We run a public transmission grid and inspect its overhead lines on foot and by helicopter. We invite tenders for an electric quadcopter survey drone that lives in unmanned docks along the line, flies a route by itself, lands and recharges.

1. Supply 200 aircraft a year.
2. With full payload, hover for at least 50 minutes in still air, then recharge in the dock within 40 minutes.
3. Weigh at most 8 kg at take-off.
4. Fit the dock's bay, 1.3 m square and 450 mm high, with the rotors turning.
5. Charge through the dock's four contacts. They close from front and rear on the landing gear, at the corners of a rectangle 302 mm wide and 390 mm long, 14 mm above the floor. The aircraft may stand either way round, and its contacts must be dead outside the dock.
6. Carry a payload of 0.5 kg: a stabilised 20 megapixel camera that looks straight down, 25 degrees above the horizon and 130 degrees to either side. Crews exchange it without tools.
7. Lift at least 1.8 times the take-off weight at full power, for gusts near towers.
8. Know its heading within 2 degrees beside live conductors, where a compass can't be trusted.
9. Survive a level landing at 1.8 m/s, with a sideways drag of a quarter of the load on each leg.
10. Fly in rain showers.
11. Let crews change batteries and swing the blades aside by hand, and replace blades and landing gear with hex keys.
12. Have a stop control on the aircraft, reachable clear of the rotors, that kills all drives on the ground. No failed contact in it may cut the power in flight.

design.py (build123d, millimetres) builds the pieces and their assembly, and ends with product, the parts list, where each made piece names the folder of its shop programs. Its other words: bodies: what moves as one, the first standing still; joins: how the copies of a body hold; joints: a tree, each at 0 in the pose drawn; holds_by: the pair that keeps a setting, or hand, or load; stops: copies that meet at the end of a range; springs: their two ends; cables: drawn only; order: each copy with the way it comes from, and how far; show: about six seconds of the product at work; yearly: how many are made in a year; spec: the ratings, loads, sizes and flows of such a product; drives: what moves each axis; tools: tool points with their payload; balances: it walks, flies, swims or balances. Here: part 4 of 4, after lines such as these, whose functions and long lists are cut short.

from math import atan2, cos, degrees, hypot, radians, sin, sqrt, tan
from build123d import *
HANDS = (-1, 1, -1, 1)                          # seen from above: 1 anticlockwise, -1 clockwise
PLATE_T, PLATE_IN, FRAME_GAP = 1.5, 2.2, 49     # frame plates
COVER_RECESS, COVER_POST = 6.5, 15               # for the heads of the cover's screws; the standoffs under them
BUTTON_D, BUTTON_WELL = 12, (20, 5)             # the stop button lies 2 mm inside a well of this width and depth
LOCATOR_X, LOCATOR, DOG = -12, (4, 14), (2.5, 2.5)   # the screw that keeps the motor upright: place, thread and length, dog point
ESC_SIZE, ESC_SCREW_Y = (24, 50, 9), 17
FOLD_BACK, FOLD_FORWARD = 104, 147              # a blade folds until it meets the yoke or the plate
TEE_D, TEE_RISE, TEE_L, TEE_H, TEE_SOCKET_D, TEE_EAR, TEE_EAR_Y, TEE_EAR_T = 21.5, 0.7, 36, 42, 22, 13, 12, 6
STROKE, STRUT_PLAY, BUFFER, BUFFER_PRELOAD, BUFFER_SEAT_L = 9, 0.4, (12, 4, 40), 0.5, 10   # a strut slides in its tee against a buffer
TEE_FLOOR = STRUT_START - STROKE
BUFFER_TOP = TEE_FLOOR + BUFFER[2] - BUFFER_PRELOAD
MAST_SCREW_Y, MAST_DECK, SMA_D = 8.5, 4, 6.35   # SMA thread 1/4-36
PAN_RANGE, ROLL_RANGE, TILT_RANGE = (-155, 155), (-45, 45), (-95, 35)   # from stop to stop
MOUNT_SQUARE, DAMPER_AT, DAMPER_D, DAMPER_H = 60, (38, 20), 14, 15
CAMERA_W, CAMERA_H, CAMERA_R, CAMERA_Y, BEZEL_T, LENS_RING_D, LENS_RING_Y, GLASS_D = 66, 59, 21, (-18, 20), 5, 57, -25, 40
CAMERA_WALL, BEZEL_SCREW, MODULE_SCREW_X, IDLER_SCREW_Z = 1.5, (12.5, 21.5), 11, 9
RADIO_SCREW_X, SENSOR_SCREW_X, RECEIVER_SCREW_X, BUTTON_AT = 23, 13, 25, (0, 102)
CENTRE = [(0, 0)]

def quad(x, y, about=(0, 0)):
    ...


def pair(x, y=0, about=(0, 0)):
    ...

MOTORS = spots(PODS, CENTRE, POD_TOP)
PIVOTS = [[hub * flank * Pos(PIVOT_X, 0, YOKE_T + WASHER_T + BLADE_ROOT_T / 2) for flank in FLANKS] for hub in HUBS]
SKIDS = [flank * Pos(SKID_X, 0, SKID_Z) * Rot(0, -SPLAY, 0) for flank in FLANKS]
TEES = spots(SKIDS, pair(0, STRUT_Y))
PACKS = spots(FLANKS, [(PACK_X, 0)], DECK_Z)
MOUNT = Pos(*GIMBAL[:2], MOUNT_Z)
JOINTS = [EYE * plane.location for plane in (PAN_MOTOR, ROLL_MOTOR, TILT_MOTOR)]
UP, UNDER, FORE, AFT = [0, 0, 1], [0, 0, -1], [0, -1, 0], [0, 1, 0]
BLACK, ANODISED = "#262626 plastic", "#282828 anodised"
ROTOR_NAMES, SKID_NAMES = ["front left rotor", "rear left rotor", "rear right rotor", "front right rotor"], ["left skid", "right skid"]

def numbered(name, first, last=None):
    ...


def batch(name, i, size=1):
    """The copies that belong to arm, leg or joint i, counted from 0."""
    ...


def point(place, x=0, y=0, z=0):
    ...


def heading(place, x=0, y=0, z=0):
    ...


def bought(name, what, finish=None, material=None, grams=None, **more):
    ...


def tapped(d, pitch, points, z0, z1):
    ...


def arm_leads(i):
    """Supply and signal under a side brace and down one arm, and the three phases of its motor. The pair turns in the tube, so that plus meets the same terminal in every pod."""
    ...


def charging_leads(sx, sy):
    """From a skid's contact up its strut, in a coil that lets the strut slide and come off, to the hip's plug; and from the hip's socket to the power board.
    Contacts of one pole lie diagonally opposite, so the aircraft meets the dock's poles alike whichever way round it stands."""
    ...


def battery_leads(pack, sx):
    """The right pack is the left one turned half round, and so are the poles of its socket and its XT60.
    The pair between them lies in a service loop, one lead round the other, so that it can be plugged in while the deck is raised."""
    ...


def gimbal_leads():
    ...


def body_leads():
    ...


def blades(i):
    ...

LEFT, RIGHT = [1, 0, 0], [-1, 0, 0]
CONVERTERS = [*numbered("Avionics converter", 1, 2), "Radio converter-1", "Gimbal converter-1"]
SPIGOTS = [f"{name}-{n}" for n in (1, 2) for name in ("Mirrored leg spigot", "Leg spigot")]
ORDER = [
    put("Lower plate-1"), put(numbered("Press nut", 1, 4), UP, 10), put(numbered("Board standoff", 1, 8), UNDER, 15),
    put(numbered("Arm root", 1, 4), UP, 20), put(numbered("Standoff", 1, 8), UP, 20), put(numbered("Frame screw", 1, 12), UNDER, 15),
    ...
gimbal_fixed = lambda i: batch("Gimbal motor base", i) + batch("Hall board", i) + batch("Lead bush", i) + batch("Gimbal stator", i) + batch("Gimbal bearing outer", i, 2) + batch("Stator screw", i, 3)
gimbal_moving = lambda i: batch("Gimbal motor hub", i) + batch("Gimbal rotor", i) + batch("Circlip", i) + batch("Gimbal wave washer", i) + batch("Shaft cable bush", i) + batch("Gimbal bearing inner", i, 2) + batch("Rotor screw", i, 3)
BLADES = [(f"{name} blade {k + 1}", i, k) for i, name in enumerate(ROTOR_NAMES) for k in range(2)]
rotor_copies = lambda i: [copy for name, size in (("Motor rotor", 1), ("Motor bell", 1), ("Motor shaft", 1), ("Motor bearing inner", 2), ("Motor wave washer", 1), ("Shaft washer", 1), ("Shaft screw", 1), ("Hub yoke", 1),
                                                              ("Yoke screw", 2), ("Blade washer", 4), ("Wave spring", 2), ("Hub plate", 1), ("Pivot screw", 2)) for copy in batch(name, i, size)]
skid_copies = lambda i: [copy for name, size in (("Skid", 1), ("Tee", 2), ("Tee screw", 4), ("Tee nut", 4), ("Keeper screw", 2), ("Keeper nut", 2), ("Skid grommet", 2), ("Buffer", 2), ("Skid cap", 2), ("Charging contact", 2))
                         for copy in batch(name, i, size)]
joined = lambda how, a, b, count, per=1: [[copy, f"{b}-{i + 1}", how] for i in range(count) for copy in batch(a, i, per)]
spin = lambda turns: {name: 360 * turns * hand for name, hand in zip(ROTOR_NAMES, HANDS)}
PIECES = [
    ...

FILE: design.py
    bought("Locating screw", "button head screw M4 x 14 with dog point 2.5", "blackened steel", "steel", 1.7, threads=[{"male": True, "d": LOCATOR[0], "pitch": 0.7, "from": [0, 0, 0], "to": [0, 0, DOG[1] - LOCATOR[1]]}]),
    bought("Cover post", "hexagon standoff M3 x 15, male and female", "red paint", "aluminium 7075-T6", 1.1,
           threads=[*tapped(3, 0.5, CENTRE, COVER_POST, COVER_POST - 7), {"male": True, "d": 3, "pitch": 0.5, "from": [0, 0, 0], "to": [0, 0, -8]}]),
    bought("Shell sleeve", "spacer 3.2 x 5 x 4", "aluminium", "aluminium", 0.1), bought("Mount sleeve", "spacer 3.2 x 5 x 6", "aluminium", "aluminium", 0.2),
    bought("Arm tube", "roll-wrapped high-modulus carbon fibre tube 28 x 24 x 250, 200 GPa, cut and drilled", BLACK, "carbon fibre", 64),
    bought("Strut", "roll-wrapped carbon fibre tube 18 x 15 x 181, 110 GPa, cut and drilled", BLACK, "carbon fibre", 22),
    bought("Skid", "roll-wrapped carbon fibre tube 18 x 15 x 380, 110 GPa, cut and drilled", BLACK, "carbon fibre", 46),
    bought("Buffer", "polyurethane rubber spring 12 x 4 x 40, 90 Shore A, 80 N/mm, 40 N as fitted", "red rubber", "polyurethane rubber", 4.8),
    bought("Motor wave washer", "bearing preload wave washer 6.2 x 8.8, free height 0.9, 10 N as fitted", "steel", "stainless spring steel 301", 0.05, flexible=True),
    bought("Gimbal wave washer", "bearing preload wave washer 8.1 x 9.8, free height 0.9, 6 N as fitted", "steel", "stainless spring steel 301", 0.03, flexible=True),
    bought("Bayonet spring", "wave spring 38 x 44.8, free height 4.5, 16 N/mm, 40 N as fitted", "steel", "stainless spring steel 301", 1.5, flexible=True),
    bought("Payload contacts", "spring-pin connector with centring pilot, 8 poles, 6 A, with leads, stroke 1.4, pressed in 0.7 as fitted", "black plastic", "PBT", 4),
    bought("Payload target", "target for spring pins, 8 lands 3 wide, 6 A", "gold", "FR4", 3.8),
    bought("Hip socket", "bullet connector 3.5 mm 35 A, sleeved socket", "brass", "brass", 0.9), bought("Hip plug", "bullet connector 3.5 mm 35 A, sleeved plug", "brass", "brass", 1),
    bought("Battery plunger", "smooth ball plunger 6 x 7, 14 to 25 N over 1.6 mm", "stainless steel", "stainless steel 303", 1),
    bought("Camera heat sink", "heat sink 40 x 32 x 11", ANODISED, "aluminium", 16), bought("Gap pad", "thermal pad 16 x 26 x 1.5, 6 W/mK", "grey rubber", "silicone", 1.8),
    bought("Key plug", "silicone hole plug 4.2", "black rubber", "silicone", 0.05),
    bought("Stop button", "sealed latching push button switch, 12 mm, three-pole, gold contacts, 60 V 1 A", "black plastic", "aluminium", 7, threads=[{"male": True, "d": BUTTON_D, "pitch": 0.75, "from": [0, 0, 0], "to": [0, 0, -14]}]),
    bought("Button nut", "panel nut M12 x 0.75, 14 across flats", "nickel", "brass", 1, threads=tapped(BUTTON_D, 0.75, CENTRE, 0, 2)),
    bought("Radio antenna", "self-adhesive film antenna 2.4 GHz, 36 x 10", "black plastic", "PET", 0.3), bought("Cellular antenna", "self-adhesive film antenna 4G, 36 x 10", "black plastic", "PET", 0.3),
    bought("Motor bearing outer", "BEARING 696"), bought("Motor bearing inner", "BEARING 696"), bought("Idler bearing outer", "BEARING 685"), bought("Idler bearing inner", "BEARING 685"),
    bought("Gimbal bearing outer", "ball bearing MR128 8 x 12 x 2.5", "steel", "steel", 0.5), bought("Gimbal bearing inner", "ball bearing MR128 8 x 12 x 2.5", "steel", "steel", 0.3),
    bought("Circlip", "circlip without lugs for 8 mm shaft, 0.8 thick", "blackened steel", "spring steel", 0.2, flexible=True),
    bought("Standoff", "hexagon standoff M3 x 49, female", "red paint", "aluminium", 2.7, threads=tapped(3, 0.5, CENTRE, 0, 12) + tapped(3, 0.5, CENTRE, FRAME_GAP, FRAME_GAP - 12)),
    bought("Grommet", "cable grommet 6.4 x 9", "black rubber", "rubber", 0.3), bought("Skid grommet", "cable grommet 3 x 4", "black rubber", "rubber", 0.1), bought("Deck grommet", "oblong cable grommet 7 x 26", "black rubber", "rubber", 0.5),
    bought("Shaft cable bush", "PTFE sleeve 5 x 4.4", "white plastic", "PTFE", 0.2), bought("Lead bush", "PTFE sleeve 3 x 2.2", "white plastic", "PTFE", 0.1),
    bought("Pan arm bush", "nylon sleeve for an 8 mm hole, bore 7", "black plastic", "PA6", 0.1), bought("Pan arm sleeve", "nylon sleeve for a 4.5 mm hole, bore 4", "black plastic", "PA6", 0.1),
    bought("Blade washer", "PTFE friction washer 8.2 x 16 x 0.5", "black plastic", "PTFE", 0.2),
    bought("Wave spring", "light wave spring 8.4 x 16, free height 1.8, 25 N/mm, 30 N as fitted", "steel", "stainless spring steel 301", 0.2, flexible=True),
    bought("Motor stator", "frameless brushless motor 6210, 24N28P, 130 rpm/V, 48 V 700 W", "copper", "steel", 105),
    bought("Motor rotor", "frameless brushless motor 6210, 24N28P, 130 rpm/V, 48 V 700 W", "#282828 paint", "steel", 46),
    bought("Gimbal stator", "frameless gimbal motor 2604, 12N14P, 12 V 8 W", "copper", "steel", 11), bought("Gimbal rotor", "frameless gimbal motor 2604, 12N14P, 12 V 8 W", "blackened steel", "steel", 9),
    bought("Speed controller", "potted speed controller 12S 40 A", "black plastic", "aluminium", 24, threads=tapped(2.5, 0.45, pair(0, ESC_SCREW_Y), 0, 5)),
    bought("Cell stack", "lithium pouch cells 12S, 44.4 V 7.5 Ah", "aluminium", "aluminium", 1230),
    bought("Battery manager", "battery management and protection board 12S 60 A, with balancing, thermistor, fuse, precharge, charge and discharge switches, enable and hold inputs, and a gauge on CAN", "green plastic", "FR4", 26),
    bought("Battery plug", "battery blade connector 60 A with signal pins, plug", "black plastic", "PBT", 8), bought("Battery socket", "battery blade connector 60 A with signal pins, floating socket", "black plastic", "PBT", 10),
    bought("Battery connector", "XT60 connector 60 A, mated", "yellow plastic", "PA6", 7), bought("Power connector", "XT30 connector 30 A, mated", "yellow plastic", "PA6", 2),
    bought("Supply connector", "JST XH connector 2-pole 3 A, mated", "white plastic", "PA6", 0.5),
    bought("Avionics converter", "DC-DC converter THN 15-4811WI, 18 to 75 V in, 100 V surge, 5 V 3 A", "aluminium", "copper", 15),
    bought("Radio converter", "DC-DC converter TEL 12-4812WI, 18 to 75 V in, 100 V surge, 12 V 1 A", "black plastic", "aluminium", 8.6),
    bought("Gimbal converter", "DC-DC converter ULS-12/5-D48, 36 to 75 V in, 100 V surge, 12 V 5 A", "green plastic", "FR4", 16),
    bought("Computer", "single-board computer, 4 x 1.2 GHz, 2 GB, 16 GB, with 4G module, 5 V 8 W", "green plastic", "FR4", 48), bought("Heat sink", "heat sink 34 x 30 x 20", "aluminium", "aluminium", 20),
    bought("Fan", "fan 40 x 40 x 10, 5 V 0.6 W", "black plastic", "PBT", 13), bought("Vent mesh", "filter mesh 82 x 38", "black plastic", "PET", 0.6),
    bought("Flight controller", "flight controller with two inertial sensors, barometer and compass, 5 V 2.5 W", "orange plastic", "ABS", 38), bought("Gel pad", "self-adhesive damping pad 38 x 32 x 2", "grey foam", "foam", 1),
    bought("RTK receiver", "two-antenna RTK receiver 5 V 1.5 W", "aluminium", "aluminium", 32, threads=tapped(2.5, 0.45, pair(RECEIVER_SCREW_X), 0, 5)),
    bought("Tracker", "4G tracker with its own cell", "black plastic", "ABS", 26),
    bought("Radio", "control and video radio with Ethernet and serial ports, 12 V 6 W", "dark grey paint", "aluminium", 42, threads=tapped(2.5, 0.45, pair(RADIO_SCREW_X), 0, 5)),
    bought("Landing camera", "landing camera 5 V 0.8 W", "black plastic", "ABS", 12, threads=tapped(2.5, 0.45, pair(SENSOR_SCREW_X), 0, 5)),
    bought("Rangefinder", "laser rangefinder 5 V 0.5 W", "black plastic", "ABS", 10, threads=tapped(2.5, 0.45, pair(SENSOR_SCREW_X), 0, 5)),
    bought("Belly window", "glass window 20 x 0.7", "clear", "glass", 0.6), bought("Camera window", "coated glass window 40 x 1.5", "#1c1c1e plastic", "glass", 4.7),
    bought("RTK antenna", "helical GNSS antenna 24 x 46, SMA plug", BLACK, "ABS", 15, threads=tapped(SMA_D, 0.706, CENTRE, 0, 8)),
    bought("Antenna jack", "SMA bulkhead jack 1/4-36", "brass", "brass", 3, threads=[{"male": True, "d": SMA_D, "pitch": 0.706, "from": [0, 0, 11], "to": [0, 0, 0]}]),
    bought("Jack nut", "SMA nut 1/4-36", "brass", "brass", 0.3, threads=tapped(SMA_D, 0.706, CENTRE, 0, 1.6)),
    bought("Damper", "silicone vibration damper 14 x 15, M3 inserts", "black rubber", "silicone", 2.5, threads=tapped(3, 0.5, CENTRE, 0, 5.5) + tapped(3, 0.5, CENTRE, DAMPER_H, DAMPER_H - 5.5)),
    bought("Gimbal controller", "three-axis gimbal controller board 12 V 1.5 A a motor", "green plastic", "FR4", 7),
    bought("Camera module", "camera module 20 megapixel with lens and inertial sensor, 12 V 4 W", "black plastic", "aluminium", 62,
           threads=[{"male": False, "d": 2, "pitch": 0.4, "from": [x, CAMERA_Y[1] - CAMERA_WALL, 0], "to": [x, CAMERA_Y[1] - CAMERA_WALL - 4.5, 0]} for x, _ in pair(MODULE_SCREW_X)]),
]

product = {
    "name": "Long-endurance quadcopter survey drone",
    "yearly": 200,
    "pieces": {name: words for piece in PIECES for name, words in piece.items()},
    "bodies": {
        "frame": ["Lower plate-1"],
        **{name: rotor_copies(i) for i, name in enumerate(ROTOR_NAMES)},
        **{name: [blades(i)[k]] for name, i, k in BLADES},
        **{name: skid_copies(i) for i, name in enumerate(SKID_NAMES)},
        "pan link": ["Pan arm-1", "Pan arm bush-1", "Pan arm sleeve-1", "Joint cap-1", *gimbal_moving(0), *gimbal_fixed(1)],
        "roll link": ["Roll yoke-1", "Idler arm-1", "Idler screw-1", "Idler screw-2", "Idler bearing outer-1", "Joint cap-2", *gimbal_moving(1), *gimbal_fixed(2)],
        "camera": ["Camera housing-1", "Camera module-1", "Gap pad-1", "Camera heat sink-1", "Module screw-1", "Module screw-2", *numbered("Key plug", 1, 3), "Camera bezel-1", *numbered("Bezel screw", 1, 4), "Camera window-1", "Idler pin-1", "Idler bearing inner-1", *gimbal_moving(2)],
    },
    "joins": [
        *joined("press", "Press nut", "Lower plate", 1, 4), *joined("press", "Board standoff", "Lower plate", 1, 8), *joined("press", "Clinch nut", "Fan bracket", 1, 2),
        *joined("press", "Deck grommet", "Upper plate", 1, 2), *joined("glue", "Radio antenna", "Shell", 1, 2), ["Cellular antenna-1", "Shell-1", "glue"],
        *joined("glue", "Vent mesh", "Shell", 1, 2), *joined("glue", "Belly window", "Shell", 1, 2), *joined("glue", "Gel pad", "Upper plate", 1, 2),
        ["Flight controller-1", "Gel pad-1", "glue"], ["Tracker-1", "Gel pad-2", "glue"], ["Heat sink-1", "Computer-1", "glue"],
        *joined("solder", "Battery connector", "Power board", 1, 2), *joined("solder", "Power connector", "Power board", 1, 7), *joined("solder", "Supply connector", "Power board", 1, 5),
        *[[copy, "Power board-1", "solder"] for copy in CONVERTERS],
        *joined("clamp", "Arm tube", "Arm root", 4), *joined("glue", "Arm tube", "Pod", 4), *joined("glue", "Pod pin", "Pod", 4),
        *joined("glue", "Motor stator", "Motor base", 4), *joined("press", "Motor bearing outer", "Motor base", 4, 2), *joined("glue", "Motor rotor", "Motor bell", 4), *joined("press", "Motor shaft", "Motor bell", 4),
        *joined("glue", "Shaft screw", "Motor shaft", 4),               # thread locker
        *joined("glue", "Buffer seat", "Strut", 4), *joined("clamp", "Tee", "Skid", 2, 2), *joined("glue", "Skid cap", "Skid", 2, 2), *joined("glue", "Charging contact", "Skid cap", 4),
        *[[f"Hip socket-{k}", spigot, "glue"] for k, spigot in enumerate(SPIGOTS, 1)], *joined("press", "Hip plug", "Hip socket", 4),
        *[[f"Cell pad-{2 * n - k}", f"{name}-{n}", "glue"] for n in (1, 2) for k, name in enumerate(("Battery case", "Battery head"))],
        *joined("glue", "Edge pad", "Cell stack", 2, 2), *joined("glue", "Foot pad", "Cell stack", 2), *joined("glue", "Top pad", "Cell stack", 2, 2),
        *joined("glue", "Battery case", "Battery head", 2), *joined("glue", "Battery plug", "Battery head", 2), *joined("glue", "Plug keeper", "Battery head", 2),
        *joined("solder", "Battery plug", "Battery manager", 2), *joined("snap", "Battery head", "Battery holder", 2),
        *joined("glue", "Battery plunger", "Battery holder", 2, 2), *joined("glue", "Socket gasket", "Battery holder", 2), *joined("glue", "Bay gasket", "Upper plate", 1, 2), *joined("glue", "Seam gasket", "Upper plate", 1, 2),
        ["Payload contacts-1", "Gimbal socket-1", "glue"], ["Payload target-1", "Gimbal controller-1", "solder"], *joined("press", "Key plug", "Camera housing", 1, 3),
        ["Gimbal base-1", "Lower gimbal plate-1", "snap"],              # a bayonet: three lugs carry it, and only its pawl snaps
        *joined("glue", "Gimbal stator", "Gimbal motor base", 3), *joined("glue", "Hall board", "Gimbal motor base", 3), *joined("press", "Gimbal bearing outer", "Gimbal motor base", 3, 2),
        *joined("glue", "Gimbal rotor", "Gimbal motor hub", 3), *joined("snap", "Circlip", "Gimbal motor hub", 3),
        *joined("press", "Grommet", "Pod", 4), *joined("press", "Skid grommet", "Skid", 2, 2), *joined("press", "Shaft cable bush", "Gimbal motor hub", 3), *joined("press", "Lead bush", "Gimbal motor base", 3),
        ["Pan arm bush-1", "Pan arm-1", "glue"], ["Pan arm sleeve-1", "Pan arm-1", "glue"],
        ["Joint cap-1", "Pan arm-1", "glue"], ["Joint cap-2", "Roll yoke-1", "glue"],   # adhesive rings that peel off for service
        ["Idler bearing outer-1", "Idler arm-1", "glue"], ["Idler pin-1", "Camera housing-1", "glue"],
        ["Idler bearing inner-1", "Idler pin-1", "press"], ["Camera window-1", "Camera bezel-1", "glue"],
    ],
    "joints": [
        *[{"name": name, "type": "hinge", "on": "frame", "moves": name, "at": point(motor), "axis": UP} for name, motor in zip(ROTOR_NAMES, MOTORS)],
        # The blades fold by hand against a wave spring's friction; in flight their own spin holds them out.
        *[{"name": name, "type": "hinge", "on": ROTOR_NAMES[i], "moves": name, "at": point(PIVOTS[i][k]), "axis": [0, 0, HANDS[i]], "range": [-FOLD_BACK, FOLD_FORWARD],
           "holds_by": [batch("Blade washer", i, 4)[2 * k + 1], blades(i)[k]]} for name, i, k in BLADES],
        # Each skid slides up its two struts against their buffers, whose preload carries the aircraft at rest.
        *[{"name": name, "type": "slide", "on": "frame", "moves": name, "at": point(skid, z=TEE_H), "axis": heading(skid, z=1), "range": [0, STROKE]} for name, skid in zip(SKID_NAMES, SKIDS)],
        {"name": "pan", "type": "hinge", "on": "frame", "moves": "pan link", "at": point(JOINTS[0]), "axis": UP, "range": list(PAN_RANGE)},
        {"name": "roll", "type": "hinge", "on": "pan link", "moves": "roll link", "at": point(JOINTS[1]), "axis": FORE, "range": list(ROLL_RANGE)},
        {"name": "tilt", "type": "hinge", "on": "roll link", "moves": "camera", "at": point(JOINTS[2]), "axis": RIGHT, "range": list(TILT_RANGE)},
    ],
    # The stops keep the leads from winding up. At power-up each axis runs gently onto one, and the Hall sensors count from there; in use it stays 5 degrees clear.
    "stops": [{"joint": name, "at": at, "between": copies} for name, swing, copies in (("pan", PAN_RANGE, ["Pan arm-1", "Gimbal base-1"]), ("roll", ROLL_RANGE, ["Roll yoke-1", "Pan arm-1"]),
                                                                                       ("tilt", TILT_RANGE, ["Camera housing-1", "Roll yoke-1"])) for at in swing]
    + [{"joint": name, "at": at, "between": [f"{stop}-{2 * i + 1}", f"Strut-{2 * i + 1}"]} for i, name in enumerate(SKID_NAMES) for at, stop in ((0, "Keeper screw"), (STROKE, "Tee"))],
    "springs": [{"copy": f"Buffer-{k + 1}", "from": [SKID_NAMES[k // 2], point(tee, z=TEE_FLOOR)], "to": ["frame", point(tee, z=BUFFER_TOP)]} for k, tee in enumerate(TEES)],
    # Rotors: 130 rpm/V, 0.073 N m/A. They hover at 3,200 rpm and 0.4 N m; at 4,600 rpm and 0.9 N m each lifts 35 N, together twice the weight.
    "drives": [
        *[{"joint": name, "by": [f"Motor stator-{i + 1}", f"Motor rotor-{i + 1}"], "rated": 0.6, "peak": 0.9, "speed": 27600} for i, name in enumerate(ROTOR_NAMES)],
        *[{"joint": name, "by": [f"Gimbal stator-{i + 1}", f"Gimbal rotor-{i + 1}"], "rated": 0.05, "peak": 0.1, "speed": 90} for i, name in enumerate(("pan", "roll", "tilt"))],
    ],
    "tools": [{"on": "Lower gimbal plate-1", "at": point(MOUNT), "payload_kg": 0.5}],
    "balances": True,
    # Supply rails
    #   44.4 V, 51 A peak, 15 A in hover: two 12S batteries of 333 Wh in parallel, each through its manager's fuse and switches, blade connector, 12 AWG pair and XT60 to the power board.
    #   12 V, 5 A: a fused converter for gimbal controller and camera (4.8 A at most), by an XT30 and the bayonet's spring contacts. 12 V, 1 A: another, for the radio alone.
    #   5 V, 3 A, twice: two fused converters, one for computer, fan and landing camera, one for flight controller, RTK receiver and rangefinder.
    #   Charging, 30 A for half an hour: four skid contacts, those of a pole diagonally opposite, by 16 AWG and a bullet plug at each hip to two XT30. Each inlet has a 20 A fuse and, in its return,
    #     a transistor that stays off if the poles are reversed; then come the stop's switches and the ideal diodes, which keep the contacts dead.
    # Drivers and inputs
    #   Rotor motors, 12.5 A peak: a 40 A speed controller in each pod, fed through a 20 A fuse and an XT30 by a 16 AWG pair in a braided sleeve, with a signal lead from the flight controller; no brakes or encoders.
    #   Gimbal motors and Hall boards: the gimbal controller, by two strands each (windings; sensors); those for roll, tilt and the camera pass through the hollow shafts.
    #   Antennas: coaxial leads to the RTK receiver, the radio and the computer. Receiver, rangefinder, radio and computer: leads to the flight controller.
    # Camera (through the bayonet's contacts), landing camera and fan: leads to the computer.
    #   Batteries: each manager reports charge, current, cells and temperature to the flight controller, by a CAN lead from its socket; a divider on the power board gives the bus voltage too.
    #   Stop button, sunk in a well under the tail and 106 mm clear of the rotors' discs: each battery's enable loop has a pole and a lead of its own, and the third pole drives both charging switches.
    #     A manager switches off only when its loop has been open for a second and its hold lead is low; the flight controller keeps both hold leads high from take-off to touchdown, so no contact can cut the power in flight.
    #     On the ground the button cuts off batteries and dock, and all drives are dead; in the air the rotors are stopped by radio. The tracker has its own cell, topped up from the flight controller.
    "cables": [*[cable for i in range(4) for cable in arm_leads(i)], *[cable for sx, sy in quad(1, 1) for cable in charging_leads(sx, sy)], *battery_leads(PACKS[0], 1), *battery_leads(PACKS[1], -1), *gimbal_leads(), *body_leads()],
    "order": ORDER,
    "show": [
        {"move": {**spin(2), "tilt": -30}, "seconds": 1.2},
        {"move": {**spin(5), "pan": 80, "tilt": -60, "roll": 20}, "seconds": 1.4, "steady": True},
        {"move": {**spin(9), "pan": -80, "tilt": -90, "roll": -25}, "seconds": 1.9, "steady": True},
        {"move": {**spin(12), "pan": 0, "tilt": 0, "roll": 0}, "seconds": 1.5},
    ],
    "spec": {"grams": 6100, "volts": 44.4, "watts": 660, "loads": [{"on": f"Hub yoke-{n}", "newtons": 37, "way": UP} for n in (1, 2)]},
}
